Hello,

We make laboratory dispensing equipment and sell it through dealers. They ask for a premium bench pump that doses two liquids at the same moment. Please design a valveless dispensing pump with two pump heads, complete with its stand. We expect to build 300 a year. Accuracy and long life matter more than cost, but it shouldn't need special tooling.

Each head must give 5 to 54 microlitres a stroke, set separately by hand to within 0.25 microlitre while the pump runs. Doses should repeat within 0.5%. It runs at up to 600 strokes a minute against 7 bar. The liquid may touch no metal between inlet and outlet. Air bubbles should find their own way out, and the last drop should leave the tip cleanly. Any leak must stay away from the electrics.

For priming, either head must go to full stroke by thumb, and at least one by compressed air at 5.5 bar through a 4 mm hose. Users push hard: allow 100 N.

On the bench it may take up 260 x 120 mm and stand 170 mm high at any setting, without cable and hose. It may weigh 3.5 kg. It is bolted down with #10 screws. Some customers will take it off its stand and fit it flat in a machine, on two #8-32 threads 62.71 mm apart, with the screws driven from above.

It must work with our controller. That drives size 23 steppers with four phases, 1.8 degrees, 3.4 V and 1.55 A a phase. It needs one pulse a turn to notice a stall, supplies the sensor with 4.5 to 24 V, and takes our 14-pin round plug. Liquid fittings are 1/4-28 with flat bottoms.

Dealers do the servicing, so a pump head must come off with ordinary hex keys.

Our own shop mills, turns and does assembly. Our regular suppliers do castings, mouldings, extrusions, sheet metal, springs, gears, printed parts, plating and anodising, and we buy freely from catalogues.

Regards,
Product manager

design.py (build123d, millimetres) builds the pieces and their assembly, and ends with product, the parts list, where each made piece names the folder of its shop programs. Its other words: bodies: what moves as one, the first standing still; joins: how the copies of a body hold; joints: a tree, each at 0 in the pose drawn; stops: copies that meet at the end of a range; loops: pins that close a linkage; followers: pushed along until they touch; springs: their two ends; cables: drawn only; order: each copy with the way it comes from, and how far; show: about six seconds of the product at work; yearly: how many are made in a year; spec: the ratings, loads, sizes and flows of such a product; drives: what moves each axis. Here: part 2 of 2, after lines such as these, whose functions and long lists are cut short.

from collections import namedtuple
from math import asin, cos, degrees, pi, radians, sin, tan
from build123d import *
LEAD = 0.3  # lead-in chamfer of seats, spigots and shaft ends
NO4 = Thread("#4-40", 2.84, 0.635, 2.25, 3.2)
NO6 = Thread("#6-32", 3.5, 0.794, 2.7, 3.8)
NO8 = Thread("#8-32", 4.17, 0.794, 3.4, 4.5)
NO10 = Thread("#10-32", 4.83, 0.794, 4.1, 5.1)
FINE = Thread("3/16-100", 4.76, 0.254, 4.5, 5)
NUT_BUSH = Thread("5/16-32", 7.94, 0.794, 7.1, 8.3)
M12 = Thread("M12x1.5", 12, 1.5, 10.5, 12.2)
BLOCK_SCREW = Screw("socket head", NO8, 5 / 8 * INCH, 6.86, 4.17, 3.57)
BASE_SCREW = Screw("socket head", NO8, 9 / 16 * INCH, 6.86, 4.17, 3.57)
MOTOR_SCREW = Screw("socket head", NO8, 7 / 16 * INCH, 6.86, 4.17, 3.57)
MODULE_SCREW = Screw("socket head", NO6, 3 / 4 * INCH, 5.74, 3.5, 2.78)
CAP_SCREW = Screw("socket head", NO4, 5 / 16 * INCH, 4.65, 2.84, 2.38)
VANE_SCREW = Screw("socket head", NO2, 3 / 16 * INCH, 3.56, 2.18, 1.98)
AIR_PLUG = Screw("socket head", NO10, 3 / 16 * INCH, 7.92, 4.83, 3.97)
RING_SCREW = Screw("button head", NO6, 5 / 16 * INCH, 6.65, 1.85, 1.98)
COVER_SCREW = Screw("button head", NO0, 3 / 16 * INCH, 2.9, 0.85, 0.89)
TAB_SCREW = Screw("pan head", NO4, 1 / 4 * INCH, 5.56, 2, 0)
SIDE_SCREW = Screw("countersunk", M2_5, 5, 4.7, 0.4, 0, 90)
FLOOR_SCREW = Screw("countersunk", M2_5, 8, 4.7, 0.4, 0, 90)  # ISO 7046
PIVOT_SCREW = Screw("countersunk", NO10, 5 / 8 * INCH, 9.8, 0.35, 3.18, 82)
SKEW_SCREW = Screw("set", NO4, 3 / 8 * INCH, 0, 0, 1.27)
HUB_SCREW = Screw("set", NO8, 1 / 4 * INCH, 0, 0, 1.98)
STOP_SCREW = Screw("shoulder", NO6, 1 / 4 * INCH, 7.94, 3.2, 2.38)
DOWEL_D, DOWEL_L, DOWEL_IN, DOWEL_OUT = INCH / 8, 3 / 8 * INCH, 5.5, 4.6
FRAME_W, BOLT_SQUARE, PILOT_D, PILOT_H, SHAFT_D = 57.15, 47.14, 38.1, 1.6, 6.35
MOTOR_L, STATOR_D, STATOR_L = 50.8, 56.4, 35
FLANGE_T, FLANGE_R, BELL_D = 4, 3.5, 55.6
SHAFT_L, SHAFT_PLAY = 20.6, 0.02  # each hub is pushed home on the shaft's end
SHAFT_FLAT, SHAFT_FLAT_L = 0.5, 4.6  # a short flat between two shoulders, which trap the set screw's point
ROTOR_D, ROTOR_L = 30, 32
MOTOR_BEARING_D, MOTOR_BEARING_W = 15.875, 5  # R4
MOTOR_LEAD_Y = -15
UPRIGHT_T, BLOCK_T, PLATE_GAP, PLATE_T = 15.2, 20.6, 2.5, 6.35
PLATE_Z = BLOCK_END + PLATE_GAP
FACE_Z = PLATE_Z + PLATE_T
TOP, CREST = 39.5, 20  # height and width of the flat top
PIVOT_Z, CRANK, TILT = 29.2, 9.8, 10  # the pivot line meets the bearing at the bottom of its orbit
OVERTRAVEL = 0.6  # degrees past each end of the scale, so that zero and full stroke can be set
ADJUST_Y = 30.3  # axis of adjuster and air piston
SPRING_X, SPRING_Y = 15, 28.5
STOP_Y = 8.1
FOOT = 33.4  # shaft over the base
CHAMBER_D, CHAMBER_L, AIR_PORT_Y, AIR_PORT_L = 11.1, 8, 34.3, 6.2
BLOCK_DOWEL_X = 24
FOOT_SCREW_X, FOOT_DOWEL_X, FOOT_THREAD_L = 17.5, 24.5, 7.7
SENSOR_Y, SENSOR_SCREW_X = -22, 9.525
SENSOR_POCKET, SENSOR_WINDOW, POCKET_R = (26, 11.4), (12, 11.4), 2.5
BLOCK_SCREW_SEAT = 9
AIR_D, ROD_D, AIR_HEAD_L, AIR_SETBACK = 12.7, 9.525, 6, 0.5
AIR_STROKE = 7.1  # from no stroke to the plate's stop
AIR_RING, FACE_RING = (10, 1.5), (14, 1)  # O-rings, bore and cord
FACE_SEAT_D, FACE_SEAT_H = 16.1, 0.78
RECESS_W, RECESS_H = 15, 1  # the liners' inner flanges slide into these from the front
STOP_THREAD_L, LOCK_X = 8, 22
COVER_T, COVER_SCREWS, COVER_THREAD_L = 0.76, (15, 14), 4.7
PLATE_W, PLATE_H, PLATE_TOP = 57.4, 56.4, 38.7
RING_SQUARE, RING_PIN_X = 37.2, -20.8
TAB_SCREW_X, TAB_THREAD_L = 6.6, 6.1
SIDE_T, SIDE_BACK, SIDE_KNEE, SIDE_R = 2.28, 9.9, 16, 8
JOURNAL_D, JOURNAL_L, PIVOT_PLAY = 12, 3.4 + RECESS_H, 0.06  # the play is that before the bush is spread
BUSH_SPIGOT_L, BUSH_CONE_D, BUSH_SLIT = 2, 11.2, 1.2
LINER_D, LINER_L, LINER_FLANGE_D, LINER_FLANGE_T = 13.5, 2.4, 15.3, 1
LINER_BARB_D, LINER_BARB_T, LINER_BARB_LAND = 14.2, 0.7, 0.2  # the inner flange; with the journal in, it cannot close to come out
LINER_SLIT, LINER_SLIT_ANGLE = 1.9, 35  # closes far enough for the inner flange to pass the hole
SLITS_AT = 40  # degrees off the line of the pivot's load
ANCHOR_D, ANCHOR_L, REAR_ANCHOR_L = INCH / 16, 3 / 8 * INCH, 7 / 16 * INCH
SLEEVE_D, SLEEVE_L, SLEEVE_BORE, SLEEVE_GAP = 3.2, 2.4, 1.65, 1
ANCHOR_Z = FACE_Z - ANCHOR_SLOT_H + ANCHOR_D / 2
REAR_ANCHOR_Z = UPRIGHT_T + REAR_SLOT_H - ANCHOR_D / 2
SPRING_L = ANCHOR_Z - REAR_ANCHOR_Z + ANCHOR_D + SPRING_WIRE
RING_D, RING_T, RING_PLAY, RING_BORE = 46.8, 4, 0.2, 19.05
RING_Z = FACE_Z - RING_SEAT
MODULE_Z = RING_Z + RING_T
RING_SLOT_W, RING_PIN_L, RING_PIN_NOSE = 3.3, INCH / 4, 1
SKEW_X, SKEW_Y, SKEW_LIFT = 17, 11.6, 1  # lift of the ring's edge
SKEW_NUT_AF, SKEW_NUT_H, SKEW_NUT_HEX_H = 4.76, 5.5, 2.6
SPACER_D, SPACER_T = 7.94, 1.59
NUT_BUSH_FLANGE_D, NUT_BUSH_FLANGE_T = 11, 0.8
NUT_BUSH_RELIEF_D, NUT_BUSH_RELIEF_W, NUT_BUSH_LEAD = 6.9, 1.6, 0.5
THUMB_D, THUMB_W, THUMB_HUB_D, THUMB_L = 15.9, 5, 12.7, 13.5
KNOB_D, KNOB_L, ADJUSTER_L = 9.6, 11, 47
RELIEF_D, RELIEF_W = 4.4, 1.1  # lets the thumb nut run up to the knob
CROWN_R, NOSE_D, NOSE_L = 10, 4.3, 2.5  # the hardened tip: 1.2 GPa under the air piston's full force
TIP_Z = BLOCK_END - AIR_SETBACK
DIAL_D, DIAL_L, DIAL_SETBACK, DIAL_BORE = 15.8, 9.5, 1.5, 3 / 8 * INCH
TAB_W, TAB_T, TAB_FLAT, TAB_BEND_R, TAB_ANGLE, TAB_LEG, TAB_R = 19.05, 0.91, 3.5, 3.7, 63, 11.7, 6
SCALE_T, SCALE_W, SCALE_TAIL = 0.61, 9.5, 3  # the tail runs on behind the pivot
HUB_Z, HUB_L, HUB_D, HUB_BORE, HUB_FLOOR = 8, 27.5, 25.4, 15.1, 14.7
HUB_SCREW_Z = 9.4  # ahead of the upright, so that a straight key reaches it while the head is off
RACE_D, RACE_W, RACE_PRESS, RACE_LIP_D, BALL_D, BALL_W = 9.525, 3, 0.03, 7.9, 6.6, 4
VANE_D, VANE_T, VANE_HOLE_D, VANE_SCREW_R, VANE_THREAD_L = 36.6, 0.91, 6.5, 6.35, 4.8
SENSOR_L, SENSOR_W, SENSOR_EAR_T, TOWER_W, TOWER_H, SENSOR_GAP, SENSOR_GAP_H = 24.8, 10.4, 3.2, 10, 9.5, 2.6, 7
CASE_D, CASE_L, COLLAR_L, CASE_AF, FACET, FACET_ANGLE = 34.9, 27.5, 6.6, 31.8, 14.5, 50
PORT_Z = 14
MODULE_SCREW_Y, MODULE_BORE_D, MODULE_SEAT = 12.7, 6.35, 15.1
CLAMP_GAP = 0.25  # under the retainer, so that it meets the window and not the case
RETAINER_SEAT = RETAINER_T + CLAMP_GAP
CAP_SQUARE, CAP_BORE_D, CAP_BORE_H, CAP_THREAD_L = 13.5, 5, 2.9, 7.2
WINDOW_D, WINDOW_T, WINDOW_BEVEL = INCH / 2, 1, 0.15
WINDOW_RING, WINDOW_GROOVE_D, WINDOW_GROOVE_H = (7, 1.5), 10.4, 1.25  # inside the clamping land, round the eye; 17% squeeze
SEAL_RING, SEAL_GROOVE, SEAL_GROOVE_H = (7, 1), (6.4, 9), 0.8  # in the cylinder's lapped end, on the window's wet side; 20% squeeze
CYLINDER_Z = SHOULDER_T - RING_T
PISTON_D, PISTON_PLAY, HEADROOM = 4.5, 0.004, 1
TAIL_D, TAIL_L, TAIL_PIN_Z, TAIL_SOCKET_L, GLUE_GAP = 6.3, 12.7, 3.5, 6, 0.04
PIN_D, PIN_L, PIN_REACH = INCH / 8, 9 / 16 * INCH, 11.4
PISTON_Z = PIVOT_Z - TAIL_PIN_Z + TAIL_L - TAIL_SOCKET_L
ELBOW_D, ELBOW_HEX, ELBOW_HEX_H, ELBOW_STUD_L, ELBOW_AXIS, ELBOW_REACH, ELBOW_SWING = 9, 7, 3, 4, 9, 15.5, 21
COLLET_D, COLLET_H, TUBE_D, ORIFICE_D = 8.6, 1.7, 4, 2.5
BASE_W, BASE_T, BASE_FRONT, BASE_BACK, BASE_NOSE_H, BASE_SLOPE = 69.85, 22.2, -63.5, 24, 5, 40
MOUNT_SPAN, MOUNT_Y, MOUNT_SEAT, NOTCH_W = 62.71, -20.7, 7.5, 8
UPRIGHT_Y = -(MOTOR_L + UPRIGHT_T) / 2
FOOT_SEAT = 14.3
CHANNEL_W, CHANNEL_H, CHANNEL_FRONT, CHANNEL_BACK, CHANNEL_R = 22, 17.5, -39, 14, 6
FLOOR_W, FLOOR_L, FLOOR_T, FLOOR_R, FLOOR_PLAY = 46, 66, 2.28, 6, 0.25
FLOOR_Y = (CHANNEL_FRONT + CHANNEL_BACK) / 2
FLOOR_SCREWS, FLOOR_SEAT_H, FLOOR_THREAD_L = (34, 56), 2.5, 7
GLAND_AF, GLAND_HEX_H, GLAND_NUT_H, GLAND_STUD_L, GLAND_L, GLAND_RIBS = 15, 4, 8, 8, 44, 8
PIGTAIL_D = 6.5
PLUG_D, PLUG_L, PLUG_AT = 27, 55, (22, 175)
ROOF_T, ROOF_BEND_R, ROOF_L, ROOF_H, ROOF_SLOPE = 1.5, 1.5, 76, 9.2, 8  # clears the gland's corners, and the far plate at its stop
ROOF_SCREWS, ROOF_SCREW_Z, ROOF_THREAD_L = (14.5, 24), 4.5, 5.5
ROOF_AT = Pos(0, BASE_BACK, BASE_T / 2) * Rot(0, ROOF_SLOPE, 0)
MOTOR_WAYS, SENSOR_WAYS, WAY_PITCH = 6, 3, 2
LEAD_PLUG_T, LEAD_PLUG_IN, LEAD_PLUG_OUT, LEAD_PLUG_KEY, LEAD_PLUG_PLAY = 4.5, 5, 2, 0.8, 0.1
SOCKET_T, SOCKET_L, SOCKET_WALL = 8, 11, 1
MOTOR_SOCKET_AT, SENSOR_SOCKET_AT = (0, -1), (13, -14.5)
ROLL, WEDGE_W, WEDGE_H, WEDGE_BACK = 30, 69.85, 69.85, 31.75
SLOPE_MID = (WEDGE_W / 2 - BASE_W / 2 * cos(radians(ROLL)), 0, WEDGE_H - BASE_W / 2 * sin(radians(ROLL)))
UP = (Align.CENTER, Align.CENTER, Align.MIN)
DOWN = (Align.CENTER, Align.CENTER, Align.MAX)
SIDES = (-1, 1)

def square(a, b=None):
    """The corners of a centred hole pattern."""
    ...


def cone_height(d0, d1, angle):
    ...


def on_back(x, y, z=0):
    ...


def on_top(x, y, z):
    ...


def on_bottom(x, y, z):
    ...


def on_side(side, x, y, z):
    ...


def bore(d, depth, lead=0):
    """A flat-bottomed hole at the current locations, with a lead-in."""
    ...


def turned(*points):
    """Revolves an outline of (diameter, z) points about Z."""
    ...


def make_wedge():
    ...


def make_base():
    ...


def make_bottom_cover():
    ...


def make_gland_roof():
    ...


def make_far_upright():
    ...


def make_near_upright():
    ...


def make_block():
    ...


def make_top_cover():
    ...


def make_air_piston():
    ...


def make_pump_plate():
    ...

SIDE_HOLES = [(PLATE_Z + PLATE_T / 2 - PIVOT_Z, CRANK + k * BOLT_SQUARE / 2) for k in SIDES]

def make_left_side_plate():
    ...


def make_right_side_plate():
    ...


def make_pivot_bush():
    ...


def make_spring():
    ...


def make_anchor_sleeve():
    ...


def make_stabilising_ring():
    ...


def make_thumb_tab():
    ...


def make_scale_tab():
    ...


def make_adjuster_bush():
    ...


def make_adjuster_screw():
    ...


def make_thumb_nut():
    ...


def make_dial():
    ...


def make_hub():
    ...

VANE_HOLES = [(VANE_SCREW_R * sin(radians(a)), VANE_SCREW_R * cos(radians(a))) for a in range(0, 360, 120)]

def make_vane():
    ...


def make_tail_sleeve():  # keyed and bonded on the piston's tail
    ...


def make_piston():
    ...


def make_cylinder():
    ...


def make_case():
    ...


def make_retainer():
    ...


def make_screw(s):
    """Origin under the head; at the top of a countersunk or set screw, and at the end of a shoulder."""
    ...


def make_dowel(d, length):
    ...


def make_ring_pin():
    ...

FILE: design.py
def make_washer(d, hole, thick):
    with BuildPart() as washer:
        Cylinder(d / 2, thick, align=UP)
        Cylinder(hole / 2, thick, align=UP, mode=Mode.SUBTRACT)
    return washer.part


def make_o_ring(hole, cord):
    with BuildPart() as ring:
        Torus((hole + cord) / 2, cord / 2)
    return ring.part


def make_skew_nut():
    with BuildPart() as nut:
        Cylinder(SKEW_NUT_AF / 2 - 0.05, SKEW_NUT_H, align=UP)
        with BuildSketch(Plane.XY.offset(SKEW_NUT_H)):
            RegularPolygon(SKEW_NUT_AF / 2, 6, major_radius=False)
        extrude(amount=-SKEW_NUT_HEX_H)
        Cylinder(NO4.d / 2, SKEW_NUT_H, align=UP, mode=Mode.SUBTRACT)
    return nut.part


def make_pivot_liner():
    tip = -LINER_L - LINER_BARB_T
    with BuildPart() as liner:
        turned((JOURNAL_D, tip), (LINER_D, tip), (LINER_BARB_D, -LINER_L - LINER_BARB_LAND), (LINER_BARB_D, -LINER_L), (LINER_D, -LINER_L), (LINER_D, 0),
               (LINER_FLANGE_D, 0), (LINER_FLANGE_D, LINER_FLANGE_T), (JOURNAL_D + 2 * LEAD, LINER_FLANGE_T), (JOURNAL_D, LINER_FLANGE_T - LEAD))
        with Locations(Pos(0, 0, -LINER_L / 2) * Rot(-LINER_SLIT_ANGLE, 0, 0)):
            Box(LINER_FLANGE_D, LINER_SLIT, 4 * LINER_L, align=(Align.MAX, Align.CENTER, Align.CENTER), mode=Mode.SUBTRACT)
    return liner.part


def make_window():
    with BuildPart() as window:
        Cylinder(WINDOW_D / 2, WINDOW_T, align=UP)
        chamfer(window.edges().filter_by(GeomType.CIRCLE), WINDOW_BEVEL)
    return window.part


def make_bearing_race():
    with BuildPart() as race:
        Cylinder(RACE_D / 2, RACE_W)
        chamfer(race.edges().filter_by(GeomType.CIRCLE), LEAD)
        Sphere(BALL_D / 2 + 0.02, mode=Mode.SUBTRACT)
    return race.part


def make_bearing_ball():
    with BuildPart() as ball:
        Sphere(BALL_D / 2)
        Cylinder(BALL_D, BALL_W, mode=Mode.INTERSECT)
        Cylinder(PIN_D / 2 + 0.015, BALL_W, mode=Mode.SUBTRACT)
    return ball.part


def make_motor_stator():
    with BuildPart() as stator:
        Cylinder(STATOR_D / 2, STATOR_L)
        Cylinder(ROTOR_D / 2 + 0.1, STATOR_L, mode=Mode.SUBTRACT)
    return stator.part


def make_motor_end_bell():
    deep = (MOTOR_L - STATOR_L) / 2
    with BuildPart() as bell:
        with BuildSketch():
            RectangleRounded(FRAME_W, FRAME_W, FLANGE_R)
            with Locations(square(BOLT_SQUARE)):
                Circle(NO8.clear / 2, mode=Mode.SUBTRACT)
        extrude(amount=-FLANGE_T)
        Cylinder(BELL_D / 2, deep, align=DOWN)
        Cylinder(PILOT_D / 2, PILOT_H, align=UP)
        with Locations(on_back(0, 0, -deep)):
            bore(MOTOR_BEARING_D, deep - 1)
            bore(2 * SHAFT_D, deep + PILOT_H)
    return bell.part


def make_motor_rotor():
    end = MOTOR_L / 2 + SHAFT_L
    with BuildPart() as rotor:
        Cylinder(SHAFT_D / 2, 2 * end)
        chamfer(rotor.edges().filter_by(GeomType.CIRCLE), LEAD)
        Cylinder(ROTOR_D / 2, ROTOR_L)
        Cylinder(SHAFT_D / 2 + 1, MOTOR_L - 2 * (MOTOR_BEARING_W + 1))
        with Locations([(0, SHAFT_FLAT - SHAFT_D / 2, s * (MOTOR_L / 2 + HUB_Z + HUB_SCREW_Z)) for s in SIDES]):
            Box(SHAFT_D, SHAFT_D, SHAFT_FLAT_L, align=(Align.CENTER, Align.MAX, Align.CENTER), mode=Mode.SUBTRACT)
    return rotor.part


def make_sensor():
    with BuildPart() as sensor:
        with BuildSketch():
            RectangleRounded(SENSOR_L, SENSOR_W, POCKET_R)
            with Locations([(s * SENSOR_SCREW_X, 0) for s in SIDES]):
                Circle(NO4.clear / 2, mode=Mode.SUBTRACT)
        extrude(amount=-SENSOR_EAR_T)
        with BuildSketch():
            RectangleRounded(TOWER_W, SENSOR_W, POCKET_R)
        extrude(amount=TOWER_H)
        with Locations((0, 0, TOWER_H)):
            Box(TOWER_W, SENSOR_GAP, SENSOR_GAP_H, align=DOWN, mode=Mode.SUBTRACT)
    return sensor.part


def make_elbow_stud():
    with BuildPart() as stud:
        with BuildSketch():
            RegularPolygon(ELBOW_HEX / 2, 6, major_radius=False)
        extrude(amount=ELBOW_HEX_H)
        Cylinder(NO10.d / 2, ELBOW_STUD_L, align=DOWN)
        Cylinder(ORIFICE_D / 2, 2 * ELBOW_STUD_L, mode=Mode.SUBTRACT)
    return stud.part


def make_elbow_body():
    with BuildPart() as body:
        with Locations((0, 0, ELBOW_HEX_H)):
            Cylinder(ELBOW_D / 2 - 0.5, ELBOW_AXIS - ELBOW_HEX_H, align=UP)
        with Locations(on_top(0, -ELBOW_D / 2, ELBOW_AXIS)):
            Cylinder(ELBOW_D / 2, ELBOW_REACH + ELBOW_D / 2, align=UP)
        fillet(body.faces().sort_by(Axis.Y)[0].edges(), 0.4)
        with Locations((0, 0, ELBOW_AXIS)):
            bore(ORIFICE_D, ELBOW_AXIS)
        with Locations(on_top(0, ELBOW_REACH, ELBOW_AXIS)):
            bore(TUBE_D, ELBOW_REACH + ORIFICE_D)
            bore(TUBE_D + 2, 4)
        with Locations(on_top(0, ELBOW_REACH - 3, ELBOW_AXIS)):  # the collar's catch
            bore(TUBE_D + 3, 1)
    return body.part


def make_elbow_collar():
    with BuildPart() as collar:
        turned((TUBE_D, -4), (TUBE_D + 3, -4), (TUBE_D + 3, -3), (TUBE_D + 2, -3), (TUBE_D + 2, LEAD), (COLLET_D, LEAD), (COLLET_D, COLLET_H - LEAD), (COLLET_D - 2 * LEAD, COLLET_H), (TUBE_D, COLLET_H))
    return collar.part


def make_strain_relief():
    nut = GLAND_HEX_H + 1 + GLAND_NUT_H
    step = (GLAND_L - nut) / GLAND_RIBS
    with BuildPart() as gland:
        turned((0, -GLAND_STUD_L), (M12.d, -GLAND_STUD_L), (M12.d, nut), (PIGTAIL_D + 3, nut), (PIGTAIL_D + 1.5, GLAND_L), (0, GLAND_L))
        for z, high in ((0, GLAND_HEX_H), (nut - GLAND_NUT_H, GLAND_NUT_H)):
            with BuildSketch(Plane.XY.offset(z)):
                RegularPolygon(GLAND_AF / 2, 6, major_radius=False)
            extrude(amount=high)
        for k in range(1, GLAND_RIBS + 1):
            with Locations((0, 0, nut + k * step)):
                Cylinder((GLAND_AF - 1 - k / 2) / 2, 0.6 * step, align=DOWN)
        Cylinder(PIGTAIL_D / 2, 2 * GLAND_L, mode=Mode.SUBTRACT)
    return gland.part


def lead_plug_section(ways, play=0):
    """A row of contacts, with a key off its middle."""
    with BuildSketch() as section:
        Rectangle((ways + 1) * WAY_PITCH + play, LEAD_PLUG_T + play)
        with Locations((WAY_PITCH, -LEAD_PLUG_T / 2)):
            Rectangle(WAY_PITCH + play, 2 * LEAD_PLUG_KEY + play)
    return section.sketch


def make_lead_plug(ways):  # origin at the socket's mouth
    with BuildPart() as plug:
        extrude(lead_plug_section(ways), amount=-LEAD_PLUG_IN)
        Box((ways + 1) * WAY_PITCH + SOCKET_WALL, LEAD_PLUG_T, LEAD_PLUG_OUT, align=UP)
    return plug.part


def make_lead_socket(ways):
    with BuildPart() as socket:
        Box((ways + 1) * WAY_PITCH + 2 * SOCKET_WALL, SOCKET_T, SOCKET_L, align=DOWN)
        extrude(lead_plug_section(ways, LEAD_PLUG_PLAY), amount=-LEAD_PLUG_IN, mode=Mode.SUBTRACT)
    return socket.part


def make_connector():  # size 17 circular plastic plug, 14 pins
    with BuildPart() as plug:
        turned((0, 0), (12, 0), (14, 12), (22, 22), (22, 36), (PLUG_D, 36), (PLUG_D, PLUG_L - 4), (20, PLUG_L - 4), (20, PLUG_L), (18, PLUG_L), (18, PLUG_L - 10), (0, PLUG_L - 10))
        with Locations((0, 9, PLUG_L - 5)):  # key
            Box(2.5, 2, 10)
        with Locations([((k - (n - 1) / 2) * 3.6, (row - 1.5) * 3.4, PLUG_L - 10) for row, n in enumerate((3, 4, 4, 3)) for k in range(n)]):
            Cylinder(0.8, 8, align=UP)
    return plug.part


# ---------------------------------------------------------------- places

SEAT = Pos(SLOPE_MID) * Rot(0, ROLL, 0)  # underside of the base
SHAFT = SEAT * Pos(0, 0, BASE_T + FOOT)  # middle of the motor
NEAR, FAR = HEADS = [SHAFT * Rot(0, 0, turn) * Pos(0, -MOTOR_L / 2) * Rot(90, 0, 0) for turn in (0, 180)]
# Forward is clockwise, seen from the near end. Each ring lifts the side that its drive pin passes during the discharge, which then ends at speed.
RING_TURNS = (0, 180)  # the heads turn opposite ways, so the far ring takes the plate's pin in its other slot
RINGS = [head * Rot(0, 0, turn) for head, turn in zip(HEADS, RING_TURNS)]
VALVE = Rot(0, 0, 180)  # the piston's flat faces away from its drive pin, so that the high ports are the outlets
TAB_AT = on_top(0, PLATE_TOP, PLATE_Z + PLATE_T / 2)
ELBOW_AT = NEAR * Pos(0, AIR_PORT_Y) * Rot(0, 0, ELBOW_SWING) * Rot(0, 180, 0)
MOTOR_SOCKET, SENSOR_SOCKET = (SEAT * on_bottom(x, y, CHANNEL_H - SOCKET_T / 2) for x, y in (MOTOR_SOCKET_AT, SENSOR_SOCKET_AT))
CAP_Z = MODULE_Z + CASE_L - RETAINER_SEAT
KNOB_END = TIP_Z + ADJUSTER_L
PIVOT_HEAD = FRAME_W / 2 - RECESS_H + JOURNAL_L - cone_height(PIVOT_SCREW.head, BUSH_CONE_D, PIVOT_SCREW.cone) + PIVOT_SCREW.high


def both(piece, *places, heads=HEADS):
    """Copies at these places of the near head, then of the far one."""
    return [head * place * piece for head in heads for place in places]


if __name__ == "__main__":
    base_screw, cap_screw, skew_screw = make_screw(BASE_SCREW), make_screw(CAP_SCREW), make_screw(SKEW_SCREW)
    motor_screw, floor_screw, vane_screw = make_screw(MOTOR_SCREW), make_screw(FLOOR_SCREW), make_screw(VANE_SCREW)
    dowel = make_dowel(DOWEL_D, DOWEL_L)
    assembly = Compound(children=[
        Pos(0, 0, 0) * make_wedge(),  # Wedge-1
        SEAT * make_base(),  # Base-1
        *[SEAT * Pos(s * MOUNT_SPAN / 2, MOUNT_Y, MOUNT_SEAT) * base_screw for s in SIDES],  # Mounting screw
        SEAT * on_back(0, FLOOR_Y, FLOOR_SEAT_H) * make_bottom_cover(),  # Bottom cover-1
        *[SEAT * on_back(x, FLOOR_Y + y, FLOOR_SEAT_H - FLOOR_T) * floor_screw for x, y in square(*FLOOR_SCREWS)],  # Bottom cover screw
        *[SEAT * on_back(s * FOOT_SCREW_X, UPRIGHT_Y, FOOT_SEAT) * base_screw for s in SIDES],  # Base screw
        *[SEAT * Pos(s * FOOT_DOWEL_X, UPRIGHT_Y, BASE_T - DOWEL_IN) * dowel for s in SIDES],  # Base dowel
        SEAT * on_top(0, BASE_BACK, BASE_T / 2) * make_strain_relief(),  # Strain relief-1
        SEAT * ROOF_AT * make_gland_roof(),  # Gland roof-1
        *[SEAT * ROOF_AT * on_top(x, ROOF_T, ROOF_SCREW_Z) * make_screw(TAB_SCREW) for x in ROOF_SCREWS],  # Roof screw
        MOTOR_SOCKET * make_lead_socket(MOTOR_WAYS),  # Motor socket-1
        MOTOR_SOCKET * make_lead_plug(MOTOR_WAYS),  # Motor plug-1
        SENSOR_SOCKET * make_lead_socket(SENSOR_WAYS),  # Sensor socket-1
        SENSOR_SOCKET * make_lead_plug(SENSOR_WAYS),  # Sensor plug-1
        on_top(*PLUG_AT, PLUG_D / 2) * make_connector(),  # Connector-1
        SHAFT * Rot(90, 0, 0) * make_motor_stator(),  # Motor stator-1
        SHAFT * Rot(90, 0, 0) * make_motor_rotor(),  # Motor rotor-1
        *both(make_motor_end_bell(), Pos(0, 0, 0)),  # Motor end bell
        *both(make_washer(MOTOR_BEARING_D, SHAFT_D + SHAFT_PLAY, MOTOR_BEARING_W), on_back(0, 0, -1)),  # Motor bearing
        *both(motor_screw, *[on_back(x, y, -FLANGE_T) for x, y in square(BOLT_SQUARE)]),  # Motor screw
        NEAR * make_near_upright(),  # Near upright-1
        FAR * make_far_upright(),  # Far upright-1
        ELBOW_AT * make_elbow_stud(),  # Air elbow stud-1
        ELBOW_AT * make_elbow_body(),  # Air elbow body-1
        ELBOW_AT * on_top(0, ELBOW_REACH, ELBOW_AXIS) * make_elbow_collar(),  # Air elbow collar-1
        FAR * on_back(0, AIR_PORT_Y) * make_screw(AIR_PLUG),  # Air plug-1
        NEAR * on_top(0, SENSOR_Y, UPRIGHT_T / 2) * make_sensor(),  # Hall sensor-1
        *[NEAR * on_bottom(s * SENSOR_SCREW_X, SENSOR_Y - SENSOR_EAR_T, UPRIGHT_T / 2) * cap_screw for s in SIDES],  # Sensor screw
        NEAR * Pos(0, 0, HUB_Z) * Rot(0, 180, 0) * make_vane(),  # Vane-1
        *[NEAR * on_back(x, y, HUB_Z - VANE_T) * vane_screw for x, y in VANE_HOLES],  # Vane screw
        *both(make_hub(), Pos(0, 0, HUB_Z)),  # Hub
        *both(make_screw(HUB_SCREW), on_bottom(0, SHAFT_FLAT - SHAFT_D / 2 - HUB_SCREW.length, HUB_Z + HUB_SCREW_Z)),  # Hub set screw
        *both(make_bearing_race(), on_bottom(0, -CRANK, PIVOT_Z)),  # Bearing race
        *both(make_bearing_ball(), on_bottom(0, -CRANK, PIVOT_Z)),  # Bearing ball
        *both(make_block(), Pos(0, 0, UPRIGHT_T)),  # Block
        *both(dowel, *[Pos(s * BLOCK_DOWEL_X, 0, UPRIGHT_T - DOWEL_IN) for s in SIDES]),  # Block dowel
        *both(make_screw(BLOCK_SCREW), *[Pos(x, y, UPRIGHT_T + BLOCK_SCREW_SEAT) for x, y in square(BOLT_SQUARE)]),  # Block screw
        *both(make_air_piston(), Pos(0, ADJUST_Y, UPRIGHT_T)),  # Air piston
        *both(make_o_ring(*AIR_RING), Pos(0, ADJUST_Y, UPRIGHT_T + AIR_HEAD_L / 2)),  # Air piston O-ring
        *both(make_o_ring(*FACE_RING), Pos(0, ADJUST_Y, UPRIGHT_T + FACE_SEAT_H / 2)),  # Chamber O-ring
        *both(make_top_cover(), on_top(0, TOP, UPRIGHT_T + BLOCK_T / 2)),  # Top cover
        *both(make_screw(COVER_SCREW), *[on_top(x, TOP + COVER_T, UPRIGHT_T + BLOCK_T / 2 + z) for x, z in square(*COVER_SCREWS)]),  # Top cover screw
        *both(make_pump_plate(), Pos(0, 0, PLATE_Z)),  # Pump plate
        *both(make_left_side_plate(), on_side(-1, PLATE_W / 2, -CRANK, PIVOT_Z)),  # Left side plate
        *both(make_right_side_plate(), on_side(1, PLATE_W / 2, -CRANK, PIVOT_Z)),  # Right side plate
        *both(make_screw(SIDE_SCREW), *[on_side(s, PLATE_W / 2 + SIDE_T, y - CRANK, PIVOT_Z + z) for s in SIDES for z, y in SIDE_HOLES]),  # Side plate screw
        *both(make_pivot_liner(), *[on_side(s, PLATE_W / 2 + SIDE_T, -CRANK, PIVOT_Z) * Rot(0, 0, SLITS_AT) for s in SIDES]),  # Pivot liner
        *both(make_pivot_bush(), *[on_side(s, FRAME_W / 2 - RECESS_H, -CRANK, PIVOT_Z) * Rot(0, 0, SLITS_AT) for s in SIDES]),  # Pivot bush
        *both(make_screw(PIVOT_SCREW), *[on_side(s, PIVOT_HEAD, -CRANK, PIVOT_Z) for s in SIDES]),  # Pivot screw
        *both(skew_screw, *[on_back(s * LOCK_X, -CRANK, PIVOT_Z - NO10.d / 2 - SKEW_SCREW.length) for s in SIDES]),  # Pivot set screw
        *both(make_screw(STOP_SCREW), *[on_side(s, FRAME_W / 2, STOP_Y, PIVOT_Z) for s in SIDES]),  # Shoulder screw
        *both(make_spring(), *[Pos(s * SPRING_X, SPRING_Y, (ANCHOR_Z + REAR_ANCHOR_Z - SPRING_L) / 2) * Rot(0, 0, 90) for s in SIDES]),  # Spring
        *both(make_dowel(ANCHOR_D, REAR_ANCHOR_L), *[on_side(s, SPRING_X - REAR_ANCHOR_L / 2, SPRING_Y, REAR_ANCHOR_Z) for s in SIDES]),  # Rear anchor pin
        *both(make_dowel(ANCHOR_D, ANCHOR_L), *[on_side(s, SPRING_X - ANCHOR_L / 2, SPRING_Y, ANCHOR_Z) for s in SIDES]),  # Anchor pin
        *both(make_anchor_sleeve(), *[Pos(s * SPRING_X, 0) * on_side(k, SLEEVE_GAP / 2, SPRING_Y, ANCHOR_Z) for s in SIDES for k in SIDES]),  # Anchor sleeve
        *both(make_scale_tab(), TAB_AT),  # Scale tab
        *both(make_thumb_tab(), TAB_AT * Pos(0, 0, SCALE_T)),  # Thumb tab
        *both(make_screw(TAB_SCREW), *[TAB_AT * Pos(s * TAB_SCREW_X, 0, SCALE_T + TAB_T) for s in SIDES]),  # Tab screw
        *both(make_adjuster_bush(), Pos(0, ADJUST_Y, FACE_Z)),  # Adjuster bush
        *both(make_adjuster_screw(), Pos(0, ADJUST_Y, TIP_Z)),  # Adjuster screw
        *both(make_thumb_nut(), Pos(0, ADJUST_Y, FACE_Z + NUT_BUSH_FLANGE_T)),  # Thumb nut
        *both(make_dial(), Pos(0, ADJUST_Y, KNOB_END - DIAL_SETBACK - DIAL_L) * Rot(0, 0, 15)),  # Dial
        *both(make_ring_pin(), Pos(RING_PIN_X, 0, PLATE_Z)),  # Ring pin
        *both(make_stabilising_ring(), Pos(0, 0, RING_Z), heads=RINGS),  # Stabilising ring
        *both(make_washer(SPACER_D, NO6.clear, SPACER_T), *[Pos(x, y, MODULE_Z) for x, y in square(RING_SQUARE)]),  # Nylon spacer
        *both(make_screw(RING_SCREW), *[Pos(x, y, MODULE_Z + SPACER_T) for x, y in square(RING_SQUARE)]),  # Ring screw
        *both(skew_screw, *[Pos(SKEW_X, s * SKEW_Y, RING_Z + SKEW_SCREW.length) for s in SIDES], heads=RINGS),  # Skew screw
        *both(make_skew_nut(), *[Pos(SKEW_X, s * SKEW_Y, MODULE_Z) * Rot(0, 0, 20 * s) for s in SIDES], heads=RINGS),  # Skew lock nut
        *both(make_case(), Pos(0, 0, MODULE_Z)),  # Case
        *both(make_cylinder(), Pos(0, 0, MODULE_Z + CYLINDER_Z)),  # Cylinder
        *both(make_o_ring(*SEAL_RING), Pos(0, 0, CAP_Z - SEAL_GROOVE_H / 2)),  # Cylinder O-ring
        *both(make_window(), Pos(0, 0, CAP_Z)),  # Window
        *both(make_o_ring(*WINDOW_RING), Pos(0, 0, CAP_Z + WINDOW_T + WINDOW_GROOVE_H / 2)),  # Window O-ring
        *both(make_retainer(), Pos(0, 0, CAP_Z + CLAMP_GAP)),  # Retainer
        *both(cap_screw, *[Pos(x, y, MODULE_Z + CASE_L - CAP_BORE_H) for x, y in square(CAP_SQUARE)]),  # Retainer screw
        *both(make_screw(MODULE_SCREW), *[Pos(0, s * MODULE_SCREW_Y, MODULE_Z + MODULE_SEAT) for s in SIDES]),  # Module screw
        *both(make_piston(), Pos(0, 0, PISTON_Z) * VALVE),  # Piston
        *both(make_tail_sleeve(), Pos(0, 0, PIVOT_Z - TAIL_PIN_Z) * VALVE),  # Tail sleeve
        *both(make_dowel(PIN_D, PIN_L), on_top(0, -PIN_REACH, PIVOT_Z)),  # Drive pin
    ])


# ---------------------------------------------------------------- product


def at(frame, x, y, z):
    return list((frame * Pos(x, y, z)).position)


def way(frame, x, y, z):
    return list((frame * Pos(x, y, z)).position - frame.position)


def copies(name, count, end=0):
    """The names of one head's copies."""
    return [f"{name}-{end * count + k + 1}" for k in range(count)]


def made(name, material, finish, **more):
    return {name: {"folder": name.lower().replace(" ", "_"), "material": material, "finish": finish, **more}}

def thread_of(thread, male, z0, z1, y=0):
    return {"male": male, "d": thread.d, "pitch": thread.pitch, "from": [0, y, z0], "to": [0, y, z1]}


def screw(s, material="stainless steel 304", finish="stainless steel", locked=False):
    start = -s.high - cone_height(s.thread.d, s.head, s.cone) if s.cone else 0
    return {"bought": f"{s.style} screw {s.thread.name} x {s.length:.1f} mm, {material}" + ", with locking patch" * locked, "material": material, "finish": finish,
            "threads": [thread_of(s.thread, True, start, -s.length)]}


def pin(d, length):
    return {"bought": f"hardened stainless dowel pin {d:.2f} x {length:.1f}", "material": "stainless steel 420", "finish": "stainless steel"}


def o_ring(size, rubber):
    return {"bought": f"ORING {size[0]}x{size[1]}", "material": f"rubber {rubber}", "finish": "black rubber"}


ALUMINIUM, STAINLESS, SHEET, HARD, ACETAL = "aluminium 6061-T6", "stainless steel 303", "stainless steel 304", "stainless steel 420", "acetal (POM)"
SHEET_ALUMINIUM, BRONZE, BRASS, SHEET_STEEL = "aluminium 5052-H32", "phosphor bronze", "brass C360", "steel DC01"
SPRING_STEEL = "stainless spring steel 301"
BLACK, BRIGHT, WHITE = "#171717 anodised aluminium", "stainless steel", "#f1eee2 plastic"
MOTOR = "NEMA 23 stepper motor, double shaft, two flanges, four-phase, 1.8 degrees, 3.4 V 1.55 A, 0.5 N m, shaft ends 20.6 +-0.1"
CERAMIC_SET, CERAMIC, TAN = f"matched zirconia set {PISTON_D} for valveless pumps, 2.3 to 5.3 microns of play", "zirconia ceramic", "#d2b07a ceramic"
MOTOR_LINK, SENSOR_LINK = (f"latching wire-to-wire plug and socket, {ways} pins, {WAY_PITCH} mm pitch, keyed, 250 V 3 A" for ways in (MOTOR_WAYS, SENSOR_WAYS))
SPHERICAL = "spherical plain bearing 3.175 x 9.525 x 4, stainless"
ELBOW = "push-in elbow #10-32, 4 mm tube, swivelling, 10 bar"

pieces = {
    **made("Wedge", ALUMINIUM, "#3a3835 anodised aluminium"),
    **made("Base", ALUMINIUM, BLACK),
    **made("Bottom cover", SHEET_ALUMINIUM, BLACK),
    **made("Gland roof", SHEET_ALUMINIUM, BLACK),
    **made("Near upright", ALUMINIUM, BLACK),
    **made("Far upright", ALUMINIUM, BLACK),
    **made("Block", ALUMINIUM, BLACK),
    **made("Top cover", SHEET_ALUMINIUM, BLACK),
    **made("Air piston", HARD, BRIGHT),
    **made("Pump plate", ALUMINIUM, BLACK, threads=[thread_of(NUT_BUSH, False, 0, PLATE_T, ADJUST_Y)]),
    **made("Left side plate", SHEET, BRIGHT),
    **made("Right side plate", SHEET, BRIGHT),
    **made("Pivot bush", BRONZE, "bronze"),
    **made("Spring", SPRING_STEEL, BRIGHT),
    **made("Anchor sleeve", STAINLESS, BRIGHT),
    **made("Stabilising ring", ALUMINIUM, BLACK),
    **made("Thumb tab", SPRING_STEEL, BRIGHT),
    **made("Scale tab", SPRING_STEEL, BRIGHT),
    **made("Adjuster bush", BRASS, "brass", threads=[thread_of(FINE, False, -PLATE_T, NUT_BUSH_FLANGE_T), thread_of(NUT_BUSH, True, -PLATE_T, -NUT_BUSH_RELIEF_W)]),
    **made("Adjuster screw", HARD, BRIGHT, threads=[thread_of(FINE, True, NOSE_L, ADJUSTER_L - KNOB_L - RELIEF_W)]),
    **made("Thumb nut", STAINLESS, BRIGHT, threads=[thread_of(FINE, False, 0, THUMB_L)]),
    **made("Dial", ALUMINIUM, BLACK),
    **made("Hub", ALUMINIUM, BLACK),
    **made("Vane", SHEET_STEEL, "zinc steel"),
    **made("Tail sleeve", STAINLESS, BRIGHT),
    **made("Case", ACETAL, WHITE),
    **made("Retainer", ACETAL, WHITE),
    "Motor stator": {"bought": MOTOR, "material": "steel", "finish": "#7d1f2d paint", "grams": 320},
    "Motor rotor": {"bought": MOTOR, "material": "steel", "finish": "steel", "grams": 130},
    "Motor end bell": {"bought": MOTOR, "material": "aluminium", "finish": "aluminium", "grams": 50},
    "Motor bearing": {"bought": MOTOR, "material": "steel", "finish": "steel", "grams": 5},
    "Bearing race": {"bought": SPHERICAL, "material": HARD, "finish": BRIGHT},
    "Bearing ball": {"bought": SPHERICAL, "material": HARD, "finish": BRIGHT},
    "Hall sensor": {"bought": "Hall vane sensor with magnet, 4.5 to 24 V 18.5 mA, open collector 20 mA", "material": "PBT-GF30", "finish": "black plastic", "grams": 5},
    "Air elbow stud": {"bought": ELBOW, "material": "brass", "finish": "nickel", "grams": 1.5, "threads": [thread_of(NO10, True, 0, -ELBOW_STUD_L)]},
    "Air elbow body": {"bought": ELBOW, "material": "pbt", "finish": "#deddd0 plastic", "grams": 1.8},
    "Air elbow collar": {"bought": ELBOW, "material": "pom", "finish": "#ff7a26 plastic", "grams": 0.2},
    "Air plug": screw(AIR_PLUG, "nylon", WHITE),
    "Strain relief": {"bought": "cable gland M12 x 1.5 with ribbed strain relief, cable 3.5 to 7 mm, nylon", "material": "pa6", "finish": "black plastic", "grams": 6,
                      "threads": [thread_of(M12, True, 0, -GLAND_STUD_L)]},
    "Motor plug": {"bought": MOTOR_LINK, "material": "pa6", "finish": WHITE, "grams": 0.5},
    "Motor socket": {"bought": MOTOR_LINK, "material": "pa6", "finish": WHITE, "grams": 1},
    "Sensor plug": {"bought": SENSOR_LINK, "material": "pa6", "finish": WHITE, "grams": 0.3},
    "Sensor socket": {"bought": SENSOR_LINK, "material": "pa6", "finish": WHITE, "grams": 0.6},
    "Connector": {"bought": "circular cable plug, size 17, 14 pins, keyed, 250 V 7 A", "material": "pa6", "finish": "black plastic", "grams": 28},
    "Piston": {"bought": f"{CERAMIC_SET}: polished piston", "material": CERAMIC, "finish": TAN, "grams": 2.8},
    "Cylinder": {"bought": f"{CERAMIC_SET}: honed cylinder, end lapped flat", "material": CERAMIC, "finish": TAN, "grams": 19.5},
    "Window": {"bought": f"polished sapphire window {WINDOW_D} x {WINDOW_T}", "material": "glass", "finish": "clear", "grams": 0.45},
    "Air piston O-ring": o_ring(AIR_RING, "NBR"),
    "Chamber O-ring": o_ring(FACE_RING, "NBR"),
    "Window O-ring": o_ring(WINDOW_RING, "FKM"),
    "Cylinder O-ring": o_ring(SEAL_RING, "FKM"),
    "Pivot liner": {"bought": f"slit polymer clip bearing {JOURNAL_D} x {LINER_D}, two flanges {LINER_FLANGE_D} and {LINER_BARB_D}, {LINER_L} apart",
                    "material": ACETAL, "finish": "#55575a plastic"},
    "Nylon spacer": {"bought": "nylon washer #6, 7.9 x 1.6", "material": "PA6", "finish": "#9a9c9c plastic"},
    "Skew lock nut": {"bought": "tall hexagon nut #4-40 with a round shank, stainless", "material": SHEET, "finish": BRIGHT, "threads": [thread_of(NO4, False, 0, SKEW_NUT_H)]},
    "Base dowel": pin(DOWEL_D, DOWEL_L),
    "Block dowel": pin(DOWEL_D, DOWEL_L),
    "Ring pin": pin(DOWEL_D, RING_PIN_L),
    "Drive pin": pin(PIN_D, PIN_L),
    "Anchor pin": pin(ANCHOR_D, ANCHOR_L),
    "Rear anchor pin": pin(ANCHOR_D, REAR_ANCHOR_L),
    "Mounting screw": screw(BASE_SCREW),
    "Base screw": screw(BASE_SCREW),
    "Block screw": screw(BLOCK_SCREW),
    "Bottom cover screw": screw(FLOOR_SCREW),
    "Motor screw": screw(MOTOR_SCREW, locked=True),
    "Sensor screw": screw(CAP_SCREW, locked=True),
    "Retainer screw": screw(CAP_SCREW),
    "Vane screw": screw(VANE_SCREW, locked=True),
    "Hub set screw": screw(HUB_SCREW, locked=True),
    "Top cover screw": screw(COVER_SCREW),
    "Side plate screw": screw(SIDE_SCREW, locked=True),
    "Pivot screw": screw(PIVOT_SCREW),
    "Pivot set screw": screw(SKEW_SCREW),
    "Skew screw": screw(SKEW_SCREW),
    "Shoulder screw": screw(STOP_SCREW, locked=True),
    "Tab screw": screw(TAB_SCREW),
    "Roof screw": screw(TAB_SCREW),
    "Ring screw": screw(RING_SCREW, locked=True),
    "Module screw": screw(MODULE_SCREW),
}

TURN = 360 / FINE.pitch  # degrees of the adjuster for one millimetre
TILTS = [-OVERTRAVEL, TILT + OVERTRAVEL]
NUT_TRAVEL = KNOB_END - KNOB_L - FACE_Z - NUT_BUSH_FLANGE_T - THUMB_L
BACK_OUT = ADJUSTER_L - KNOB_L  # the adjuster can be wound right out of its bush
AIR_BAR, LIQUID_BAR = 5.5, 7
THUMB_FORCE = 100  # a thumb's full force; 25 N tilts the plate to its stop
AIR_FORCE = round(AIR_BAR / 10 * pi / 4 * AIR_D**2)
HEEL_X = LEAD - RING_D / 2  # the ring tips on the edge opposite its skew screws
SKEW = round(degrees(SKEW_LIFT / RING_D), 1)
SPACER_X = RING_D / 2 * cos(radians(45))  # where a spacer bears on the ring's rim


def dose_turn(tilt):
    """Degrees of the adjuster for this tilt: its crown stays on the air piston's end."""
    ahead = TIP_Z + CROWN_R - PIVOT_Z
    return int((ahead + ((ADJUST_Y + CRANK) * sin(radians(tilt)) - ahead) / cos(radians(tilt))) * TURN)


def skew_turn(x, thread):
    """Degrees of a screw at x for the ring's full lift."""
    return round((x - HEEL_X) * tan(radians(SKEW)) / thread.pitch * 360)


JACK_TURN = skew_turn(SKEW_X, NO4)

bodies = {"frame": [], "rotor": ["Motor rotor-1", "Vane-1", *copies("Vane screw", 3), *copies("Hub", 2), *copies("Hub set screw", 2), *copies("Bearing race", 2)]}
joins = [[dowel, "Base-1", "press"] for dowel in copies("Base dowel", 2)] + [[f"{lead} socket-1", "Base-1", "glue"] for lead in ("Motor", "Sensor")]
joints = [{"name": "motor", "type": "hinge", "on": "frame", "moves": "rotor", "at": at(SHAFT, 0, 0, 0), "axis": way(NEAR, 0, 0, -1)}]
stops, loops, followers, springs, flows, order = [], [], [], [], [], []
head_steps, module_steps, skewed = [], [], {}

for end, (side, head) in enumerate(zip(("near", "far"), HEADS)):
    def one(name):
        return copies(name, 1, end)[0]

    def some(name, count):
        return copies(name, count, end)

    def put(names, x, y, z, travel):
        return {"put": [names] if isinstance(names, str) else names, "from": way(head, x, y, z), "travel": travel}

    def put_sides(names, travel):
        half = len(names) // 2
        return [put(names[:half], -1, 0, 0, travel), put(names[half:], 1, 0, 0, travel)]

    upright, out = f"{side.title()} upright-1", way(head, 0, 0, 1)
    ring, hand = RINGS[end], cos(radians(RING_TURNS[end]))
    eased = {f"{side} ring screw {k + 1}": skew_turn(hand * x / RING_SQUARE * 2 * SPACER_X + SPACER_D / 3, NO6) for k, (x, _) in enumerate(square(RING_SQUARE))}
    bodies |= {
        f"{side} plate": [copy for name, count in (
            ("Pump plate", 1), ("Left side plate", 1), ("Right side plate", 1), ("Side plate screw", 4), ("Pivot liner", 2), ("Anchor pin", 2),
            ("Anchor sleeve", 4), ("Scale tab", 1), ("Thumb tab", 1), ("Tab screw", 2), ("Adjuster bush", 1), ("Ring pin", 1)) for copy in some(name, count)],
        f"{side} module": [copy for name, count in (
            ("Stabilising ring", 1), ("Case", 1), ("Cylinder", 1), ("Cylinder O-ring", 1), ("Window", 1), ("Window O-ring", 1),
            ("Retainer", 1), ("Retainer screw", 4), ("Module screw", 2)) for copy in some(name, count)],
        **{f"{side} ring screw {k + 1}": list(pair) for k, pair in enumerate(zip(some("Ring screw", 4), some("Nylon spacer", 4)))},
        **{f"{side} {name.lower()} {k + 1}": [copy] for name in ("Skew screw", "Skew lock nut") for k, copy in enumerate(some(name, 2))},
        f"{side} adjuster": [one("Adjuster screw"), one("Dial")],
        f"{side} thumb nut": [one("Thumb nut")],
        f"{side} air piston": [one("Air piston"), one("Air piston O-ring")],
        f"{side} piston": [one("Piston"), one("Tail sleeve"), one("Drive pin")],
        f"{side} ball": [one("Bearing ball")],
    }
    joins += [
        *[[dowel, upright, "press"] for dowel in some("Block dowel", 2)],
        [one("Bearing race"), one("Hub"), "press"], [one("Drive pin"), one("Tail sleeve"), "press"], [one("Piston"), one("Tail sleeve"), "glue"],
        [one("Cylinder"), one("Case"), "press"], [one("Ring pin"), one("Pump plate"), "press"], [one("Adjuster bush"), one("Pump plate"), "glue"],
        [one("Dial"), one("Adjuster screw"), "press"],
        *[[liner, one(plate), "snap"] for liner, plate in zip(some("Pivot liner", 2), ("Left side plate", "Right side plate"))],
    ]
    joints += [
        {"name": f"{side} tilt", "type": "hinge", "on": "frame", "moves": f"{side} plate", "at": at(head, 0, -CRANK, PIVOT_Z), "axis": way(head, 1, 0, 0), "range": TILTS},
        {"name": f"{side} dose", "type": "screw", "on": f"{side} plate", "moves": f"{side} adjuster", "at": at(head, 0, ADJUST_Y, FACE_Z), "axis": out,
         "pitch": FINE.pitch, "range": [-dose_turn(TILTS[1]), BACK_OUT * TURN], "after": {f"{side} lock": dose_turn(TILTS[1]) + 360},
         "holds_by": [one("Thumb nut"), one("Adjuster bush")], "comes_out": True},
        {"name": f"{side} lock", "type": "screw", "on": f"{side} adjuster", "moves": f"{side} thumb nut", "at": at(head, 0, ADJUST_Y, FACE_Z), "axis": out,
         "pitch": FINE.pitch, "range": [0, NUT_TRAVEL * TURN]},
        {"name": f"{side} air", "type": "slide", "on": "frame", "moves": f"{side} air piston", "at": at(head, 0, ADJUST_Y, UPRIGHT_T), "axis": out, "range": [0, AIR_STROKE],
         "holds_by": [one("Air piston O-ring"), one("Block")]},
        *[{"name": name, "type": "screw", "on": f"{side} plate", "moves": name, "at": at(head, x, y, FACE_Z), "axis": out, "pitch": NO6.pitch,
           "range": [0, RING_SCREW.length / NO6.pitch * 360], "comes_out": True} for name, (x, y) in zip(eased, square(RING_SQUARE))],
        {"name": f"{side} skew", "type": "hinge", "on": f"{side} plate", "moves": f"{side} module", "at": at(ring, HEEL_X, 0, RING_Z), "axis": way(ring, 0, -1, 0),
         "range": [0, SKEW]},
        {"name": f"{side} piston", "type": "turn-slide", "on": f"{side} module", "moves": f"{side} piston", "at": at(head, 0, 0, MODULE_Z + PORT_Z), "axis": out},
        # the ball may also spin on the pin
        {"name": f"{side} pin", "type": "slide", "on": f"{side} piston", "moves": f"{side} ball", "at": at(head, 0, -CRANK, PIVOT_Z), "axis": way(head, 0, 1, 0)},
    ]
    for k, s in enumerate(SIDES):  # the ring screws are eased, then each skew screw is set and locked
        jack, nut, place = f"{side} skew screw {k + 1}", f"{side} skew lock nut {k + 1}", at(ring, SKEW_X, s * SKEW_Y, MODULE_Z)
        eased[nut] = JACK_TURN
        joints += [
            {"name": jack, "type": "screw", "on": f"{side} module", "moves": jack, "at": place, "axis": way(head, 0, 0, -1), "pitch": NO4.pitch,
             "range": [0, JACK_TURN], "after": dict(eased), "holds_by": [some("Skew lock nut", 2)[k], one("Stabilising ring")]},
            {"name": nut, "type": "screw", "on": jack, "moves": nut, "at": place, "axis": out, "pitch": NO4.pitch,
             "range": [0, SKEW_NUT_H / NO4.pitch * 360], "comes_out": True},
        ]
        eased[jack] = JACK_TURN
    skewed |= {name: turn / 2 for name, turn in eased.items()}
    loops.append({"between": ["rotor", f"{side} ball"], "type": "ball", "at": at(head, 0, -CRANK, PIVOT_Z), "axis": way(head, 0, 1, 0)})
    followers += [
        {"joint": f"{side} tilt", "between": [one("Adjuster screw"), one("Air piston")], "toward": -1},
        # both skew screws bear on the plate, and the ring screws are run down again to hold the ring on them
        {"joint": f"{side} skew", "between": [some("Skew screw", 2)[0], one("Pump plate")], "toward": -1},
    ]
    stops += [
        *[{"joint": f"{side} tilt", "at": tilt, "between": [one("Left side plate"), some("Shoulder screw", 2)[0]]} for tilt in TILTS],
        {"joint": f"{side} air", "at": 0, "between": [one("Air piston"), upright]},
        {"joint": f"{side} air", "at": AIR_STROKE, "between": [one("Air piston"), one("Block")]},
        {"joint": f"{side} lock", "at": 0, "between": [one("Thumb nut"), one("Adjuster bush")]},
        {"joint": f"{side} lock", "at": NUT_TRAVEL * TURN, "between": [one("Thumb nut"), one("Adjuster screw")]},
    ]
    inlet, outlet = (at(head, s * (CASE_AF / 2 - 1), 0, MODULE_Z + PORT_Z) for s in (SIDES if end else SIDES[::-1]))  # the outlet is the higher port
    chamber = at(head, 0, 0, CAP_Z - HEADROOM / 2)
    flows += [
        {"of": "water", "bar": LIQUID_BAR, "in": inlet, "out": chamber, "open": {"motor": 90}, "shut": {"motor": 270}},
        {"of": "water", "bar": LIQUID_BAR, "in": chamber, "out": outlet, "open": {"motor": 270}, "shut": {"motor": 90}},
    ]
    springs += [{"copy": spring, "from": ["frame", at(head, s * SPRING_X, SPRING_Y, REAR_ANCHOR_Z)], "to": [f"{side} plate", at(head, s * SPRING_X, SPRING_Y, ANCHOR_Z)]}
                for spring, s in zip(some("Spring", 2), SIDES)]

    sleeves, anchors = some("Anchor sleeve", 4), some("Anchor pin", 2)
    order += [
        {"group": f"{side} upright", "steps": [
            {"put": [upright]}, put(some("Block dowel", 2), 0, 0, 1, 8),
            put(["Air plug-1"] if end else ["Air elbow stud-1", "Air elbow body-1", "Air elbow collar-1"], 0, 0, -1, 8)]},
        {"group": f"{side} hub", "steps": [
            {"put": [one("Hub")]}, put([one("Bearing race"), one("Bearing ball")], 0, -1, 0, 8),
            *([] if end else [put("Vane-1", 0, 0, -1, 5), put(copies("Vane screw", 3), 0, 0, -1, 8)])]},
        {"group": f"{side} air piston", "steps": [{"put": [one("Air piston")]}, put(one("Air piston O-ring"), 0, 0, -1, 6)]},
        {"group": f"{side} adjuster", "steps": [
            {"put": [one("Adjuster screw")]}, put(one("Dial"), 0, 0, 1, 14), put(one("Thumb nut"), 0, 0, -1, 26)]},
        *[{"group": f"{side} anchor {k + 1}", "steps": [{"put": [anchors[k]]}, *put_sides(sleeves[2 * k:2 * k + 2], 6)]} for k in range(2)],
        {"group": f"{side} plate", "steps": [
            {"put": [one("Pump plate")]}, put(one("Adjuster bush"), 0, 0, 1, 10), put(one("Ring pin"), 0, 0, -1, 10),
            *put_sides([one("Left side plate"), one("Right side plate")], 5), *put_sides(some("Side plate screw", 4), 8), *put_sides(some("Pivot liner", 2), 5),
            put(one("Stabilising ring"), 0, 0, 1, 8), put(some("Nylon spacer", 4), 0, 0, 1, 5), put(some("Ring screw", 4), 0, 0, 1, 10),
            put(some("Skew screw", 2), 0, 0, 1, 8), put(some("Skew lock nut", 2), 0, 0, 1, 8),
            put(one("Scale tab"), 0, 1, 0, 5), put(one("Thumb tab"), 0, 1, 0, 5), put(some("Tab screw", 2), 0, 1, 0, 8)]},
        {"group": f"{side} head", "steps": [
            {"put": [one("Block")]}, put(f"@{side} air piston", 0, 0, -1, 24), put(one("Chamber O-ring"), 0, 0, -1, 4), put(some("Block screw", 4), 0, 0, 1, 22),
            put(f"@{side} plate", 0, 0, 1, 20), *put_sides(some("Pivot bush", 2), 8), *put_sides(some("Pivot screw", 2), 18),
            put(some("Pivot set screw", 2), 0, 0, -1, 14), *put_sides(some("Shoulder screw", 2), 12),
            # each pin goes through its spring's loop, the front one with the spring drawn out by a hook, and is then let into its slot
            put(some("Rear anchor pin", 2), 0, 0, -1, 5), put(some("Spring", 2), 0, 0, 1, 32),
            *[put(f"@{side} anchor {k + 1}", 0, 0, 1, 5) for k in range(2)],
            put(one("Top cover"), 0, 1, 0, 5), put(some("Top cover screw", 4), 0, 1, 0, 7), put(f"@{side} adjuster", 0, 0, 1, 14)]},
        {"group": f"{side} piston", "steps": [{"put": [one("Tail sleeve")]}, put(one("Drive pin"), 0, -1, 0, 10), put(one("Piston"), 0, 0, 1, 10)]},
        {"group": f"{side} module", "steps": [
            {"put": [one("Case")]}, put(one("Cylinder"), 0, 0, 1, 32), put(one("Cylinder O-ring"), 0, 0, 1, 8), put(one("Window"), 0, 0, 1, 8),
            put(one("Window O-ring"), 0, 0, 1, 8), put(one("Retainer"), 0, 0, 1, 8), put(some("Retainer screw", 4), 0, 0, 1, 14)]},
    ]
    head_steps += [
        put(f"@{side} upright", 0, 0, 1, 25),
        *[{"put": [copy], "path": [way(head, 0, 0, -MOTOR_SCREW.length - 1), way(head, x, y, 0)]} for copy, (x, y) in zip(some("Motor screw", 4), square(BOLT_SQUARE / 2))],
        put(f"@{side} hub", 0, 0, 1, 18), put(one("Hub set screw"), 0, -1, 0, 30),  # pushed home on the shaft's end, and locked
        *([] if end else [put("Hall sensor-1", 0, -1, 0, 25), put(copies("Sensor screw", 2), 0, -1, 0, 20)]),
        put(f"@{side} head", 0, 0, 1, 25),
    ]
    module_steps += [
        {"put": [f"@{side} piston"], "path": [way(head, 0, 4.2, 0), way(head, 0, 0, 25)]},  # its pin slips into the ball
        put(f"@{side} module", 0, 0, 1, 30), put(some("Module screw", 2), 0, 0, 1, 35),
    ]

up, down = way(SEAT, 0, 0, 1), way(SEAT, 0, 0, -1)
order += [
    {"group": "base", "steps": [
        {"put": ["Base-1"]}, {"put": copies("Base dowel", 2), "from": up, "travel": 8}, {"put": ["Strain relief-1"], "from": [0, 1, 0], "travel": 12},
        {"put": copies("Mounting screw", 2), "from": up, "travel": 30}]},  # captive under the motor from here on; a straight key passes beside it
    {"group": "motor base", "steps": [
        {"put": ["Motor stator-1", "Motor rotor-1", *copies("Motor end bell", 2), *copies("Motor bearing", 2)]}, *head_steps,
        {"put": ["@base"], "from": down, "travel": 10}, {"put": copies("Base screw", 2), "from": down, "travel": 30},
        *[{"put": [f"{lead} plug-1", f"{lead} socket-1"], "from": down, "travel": 20} for lead in ("Motor", "Sensor")],  # mated, then stuck to the bay's roof
        {"put": ["Bottom cover-1"], "from": down, "travel": 6}, {"put": copies("Bottom cover screw", 4), "from": down, "travel": 10},
        # the roof follows once the gland is tight; its screws are driven from behind
        {"put": ["Gland roof-1"], "from": [0, 1, 0], "travel": 80}, {"put": copies("Roof screw", 2), "from": [0, 1, 0], "travel": 85}]},
    {"put": ["Wedge-1"]},
    {"put": ["@motor base"], "from": up, "travel": 20},
    *module_steps,
    {"put": ["Connector-1"], "from": [0, 0, 1], "travel": 30},
]

JACKET = at(SEAT, 0, BASE_BACK - 2, BASE_T / 2)  # the pigtail's jacket begins in the gland

product = {
    "name": "Double-ended dispensing pump",
    "yearly": 300,
    "pieces": pieces,
    "bodies": bodies,
    "joins": joins,
    "joints": joints,
    "stops": stops,
    "loops": loops,
    "followers": followers,
    "springs": springs,
    "drives": [
        {"joint": "motor", "by": ["Motor stator-1", "Motor rotor-1"], "rated": 0.35, "peak": 0.5, "speed": 3600, "brake": False},
        {"joint": "near air", "by": ["Block-1", "Air piston-1"], "rated": AIR_FORCE, "peak": AIR_FORCE, "speed": 30, "brake": False},
    ],
    # Motor rail: the controller's chopper driver, 3.4 V 1.55 A a phase; connector pins 1 to 6 (7 A each), six 0.34 mm2 leads, the motor's socket and plug (3 A).
    # Sensor rail: 4.5 to 24 V, 18.5 mA from the controller; plus, return and open-collector output to its turn counter on pins 7 to 9, by the sensor's socket and plug.
    # Air: 5.5 bar from the controller's valve to the elbow; the far port is plugged, and that plate is primed by thumb.
    # The pigtail goes through the gland with its crimped contacts bare; they then click into the two sockets.
    "cables": [
        {"d": 4, "finish": "black rubber", "through": [
            ["frame", at(SHAFT, 0, MOTOR_LEAD_Y, -STATOR_D / 2), down], ["frame", at(MOTOR_SOCKET, 0, 0, LEAD_PLUG_OUT), [0, 1, 0]]]},
        {"d": 4, "finish": "black rubber", "through": [["frame", at(MOTOR_SOCKET, 0, 0, -SOCKET_L), [0, 1, 0]], ["frame", JACKET, [0, 1, 0]]]},
        {"d": 2.4, "finish": "grey rubber", "through": [
            ["frame", at(NEAR, 0, SENSOR_Y - SENSOR_EAR_T, UPRIGHT_T / 2), down], ["frame", at(SEAT, 0, UPRIGHT_Y, BASE_T + 2), down],
            ["frame", at(SEAT, 4, UPRIGHT_Y + 3, 15), way(SEAT, 0.63, 0.41, -0.66)], ["frame", at(SENSOR_SOCKET, 0, 0, LEAD_PLUG_OUT), [0, 1, 0]]]},
        {"d": 2.4, "finish": "grey rubber", "through": [
            ["frame", at(SENSOR_SOCKET, 0, 0, -SOCKET_L), [0, 1, 0]], ["frame", at(SEAT, 8, 6, 7.8), way(SEAT, -0.79, 0.46, -0.4)],
            ["frame", at(SEAT, 0, BASE_BACK - GLAND_STUD_L, 9.4), way(SEAT, 0, 0.96, 0.28)], ["frame", JACKET, [0, 1, 0]]]},
        {"d": PIGTAIL_D, "finish": "black rubber", "through": [
            ["frame", JACKET, [0, 1, 0]], ["frame", at(SEAT, 0, BASE_BACK + GLAND_L + 2, BASE_T / 2), [0, 1, 0]], ["frame", [*PLUG_AT, PLUG_D / 2], [0, 1, 0]]]},
    ],
    "order": order,
    "show": [
        {"move": {"near air": AIR_STROKE}, "seconds": 0.6},  # prime
        {"move": {"motor": 720}, "seconds": 1.4, "steady": True},
        {"move": {"near air": 0}, "seconds": 0.5},
        {"move": {**skewed, "near lock": dose_turn(7), "near dose": -dose_turn(7), "far lock": dose_turn(TILT), "far dose": -dose_turn(TILT)}, "seconds": 2},  # set
        {"move": {"motor": 1800}, "seconds": 2, "steady": True},  # dispense
    ],
    "spec": {
        "grams": 2700,
        "mates": [[case, "1/4-28"] for case in copies("Case", 2)] + [[upright, "NEMA 23"] for upright in ("Near upright-1", "Far upright-1")],
        "volts": 24,  # the sensor's highest; the motor's coils take 3.4
        "loads": [
            *[{"on": tab, "newtons": THUMB_FORCE, "way": way(head * TAB_AT * Rot(TAB_ANGLE, 0, 0), 0, 0, -1),
               "at": at(head * TAB_AT * Pos(0, TAB_FLAT, SCALE_T + TAB_T + TAB_BEND_R) * Rot(TAB_ANGLE, 0, 0), 0, TAB_LEG - TAB_R, -TAB_BEND_R)}
              for tab, head in zip(copies("Thumb tab", 2), HEADS)],
            {"joint": "motor", "newton_metres": 0.5}, {"in": "Cylinder-1", "bar": LIQUID_BAR}],
        "flows": [*flows, {"of": "air", "bar": AIR_BAR, "in": at(ELBOW_AT, 0, ELBOW_REACH, ELBOW_AXIS), "out": at(NEAR, 0, ADJUST_Y, UPRIGHT_T - 1), "bore": 2}],
        "work": [{"drive": "near air", "by": "fluid", "out": "near tilt", "travel": TILT, "rated": AIR_FORCE}],
    },
}
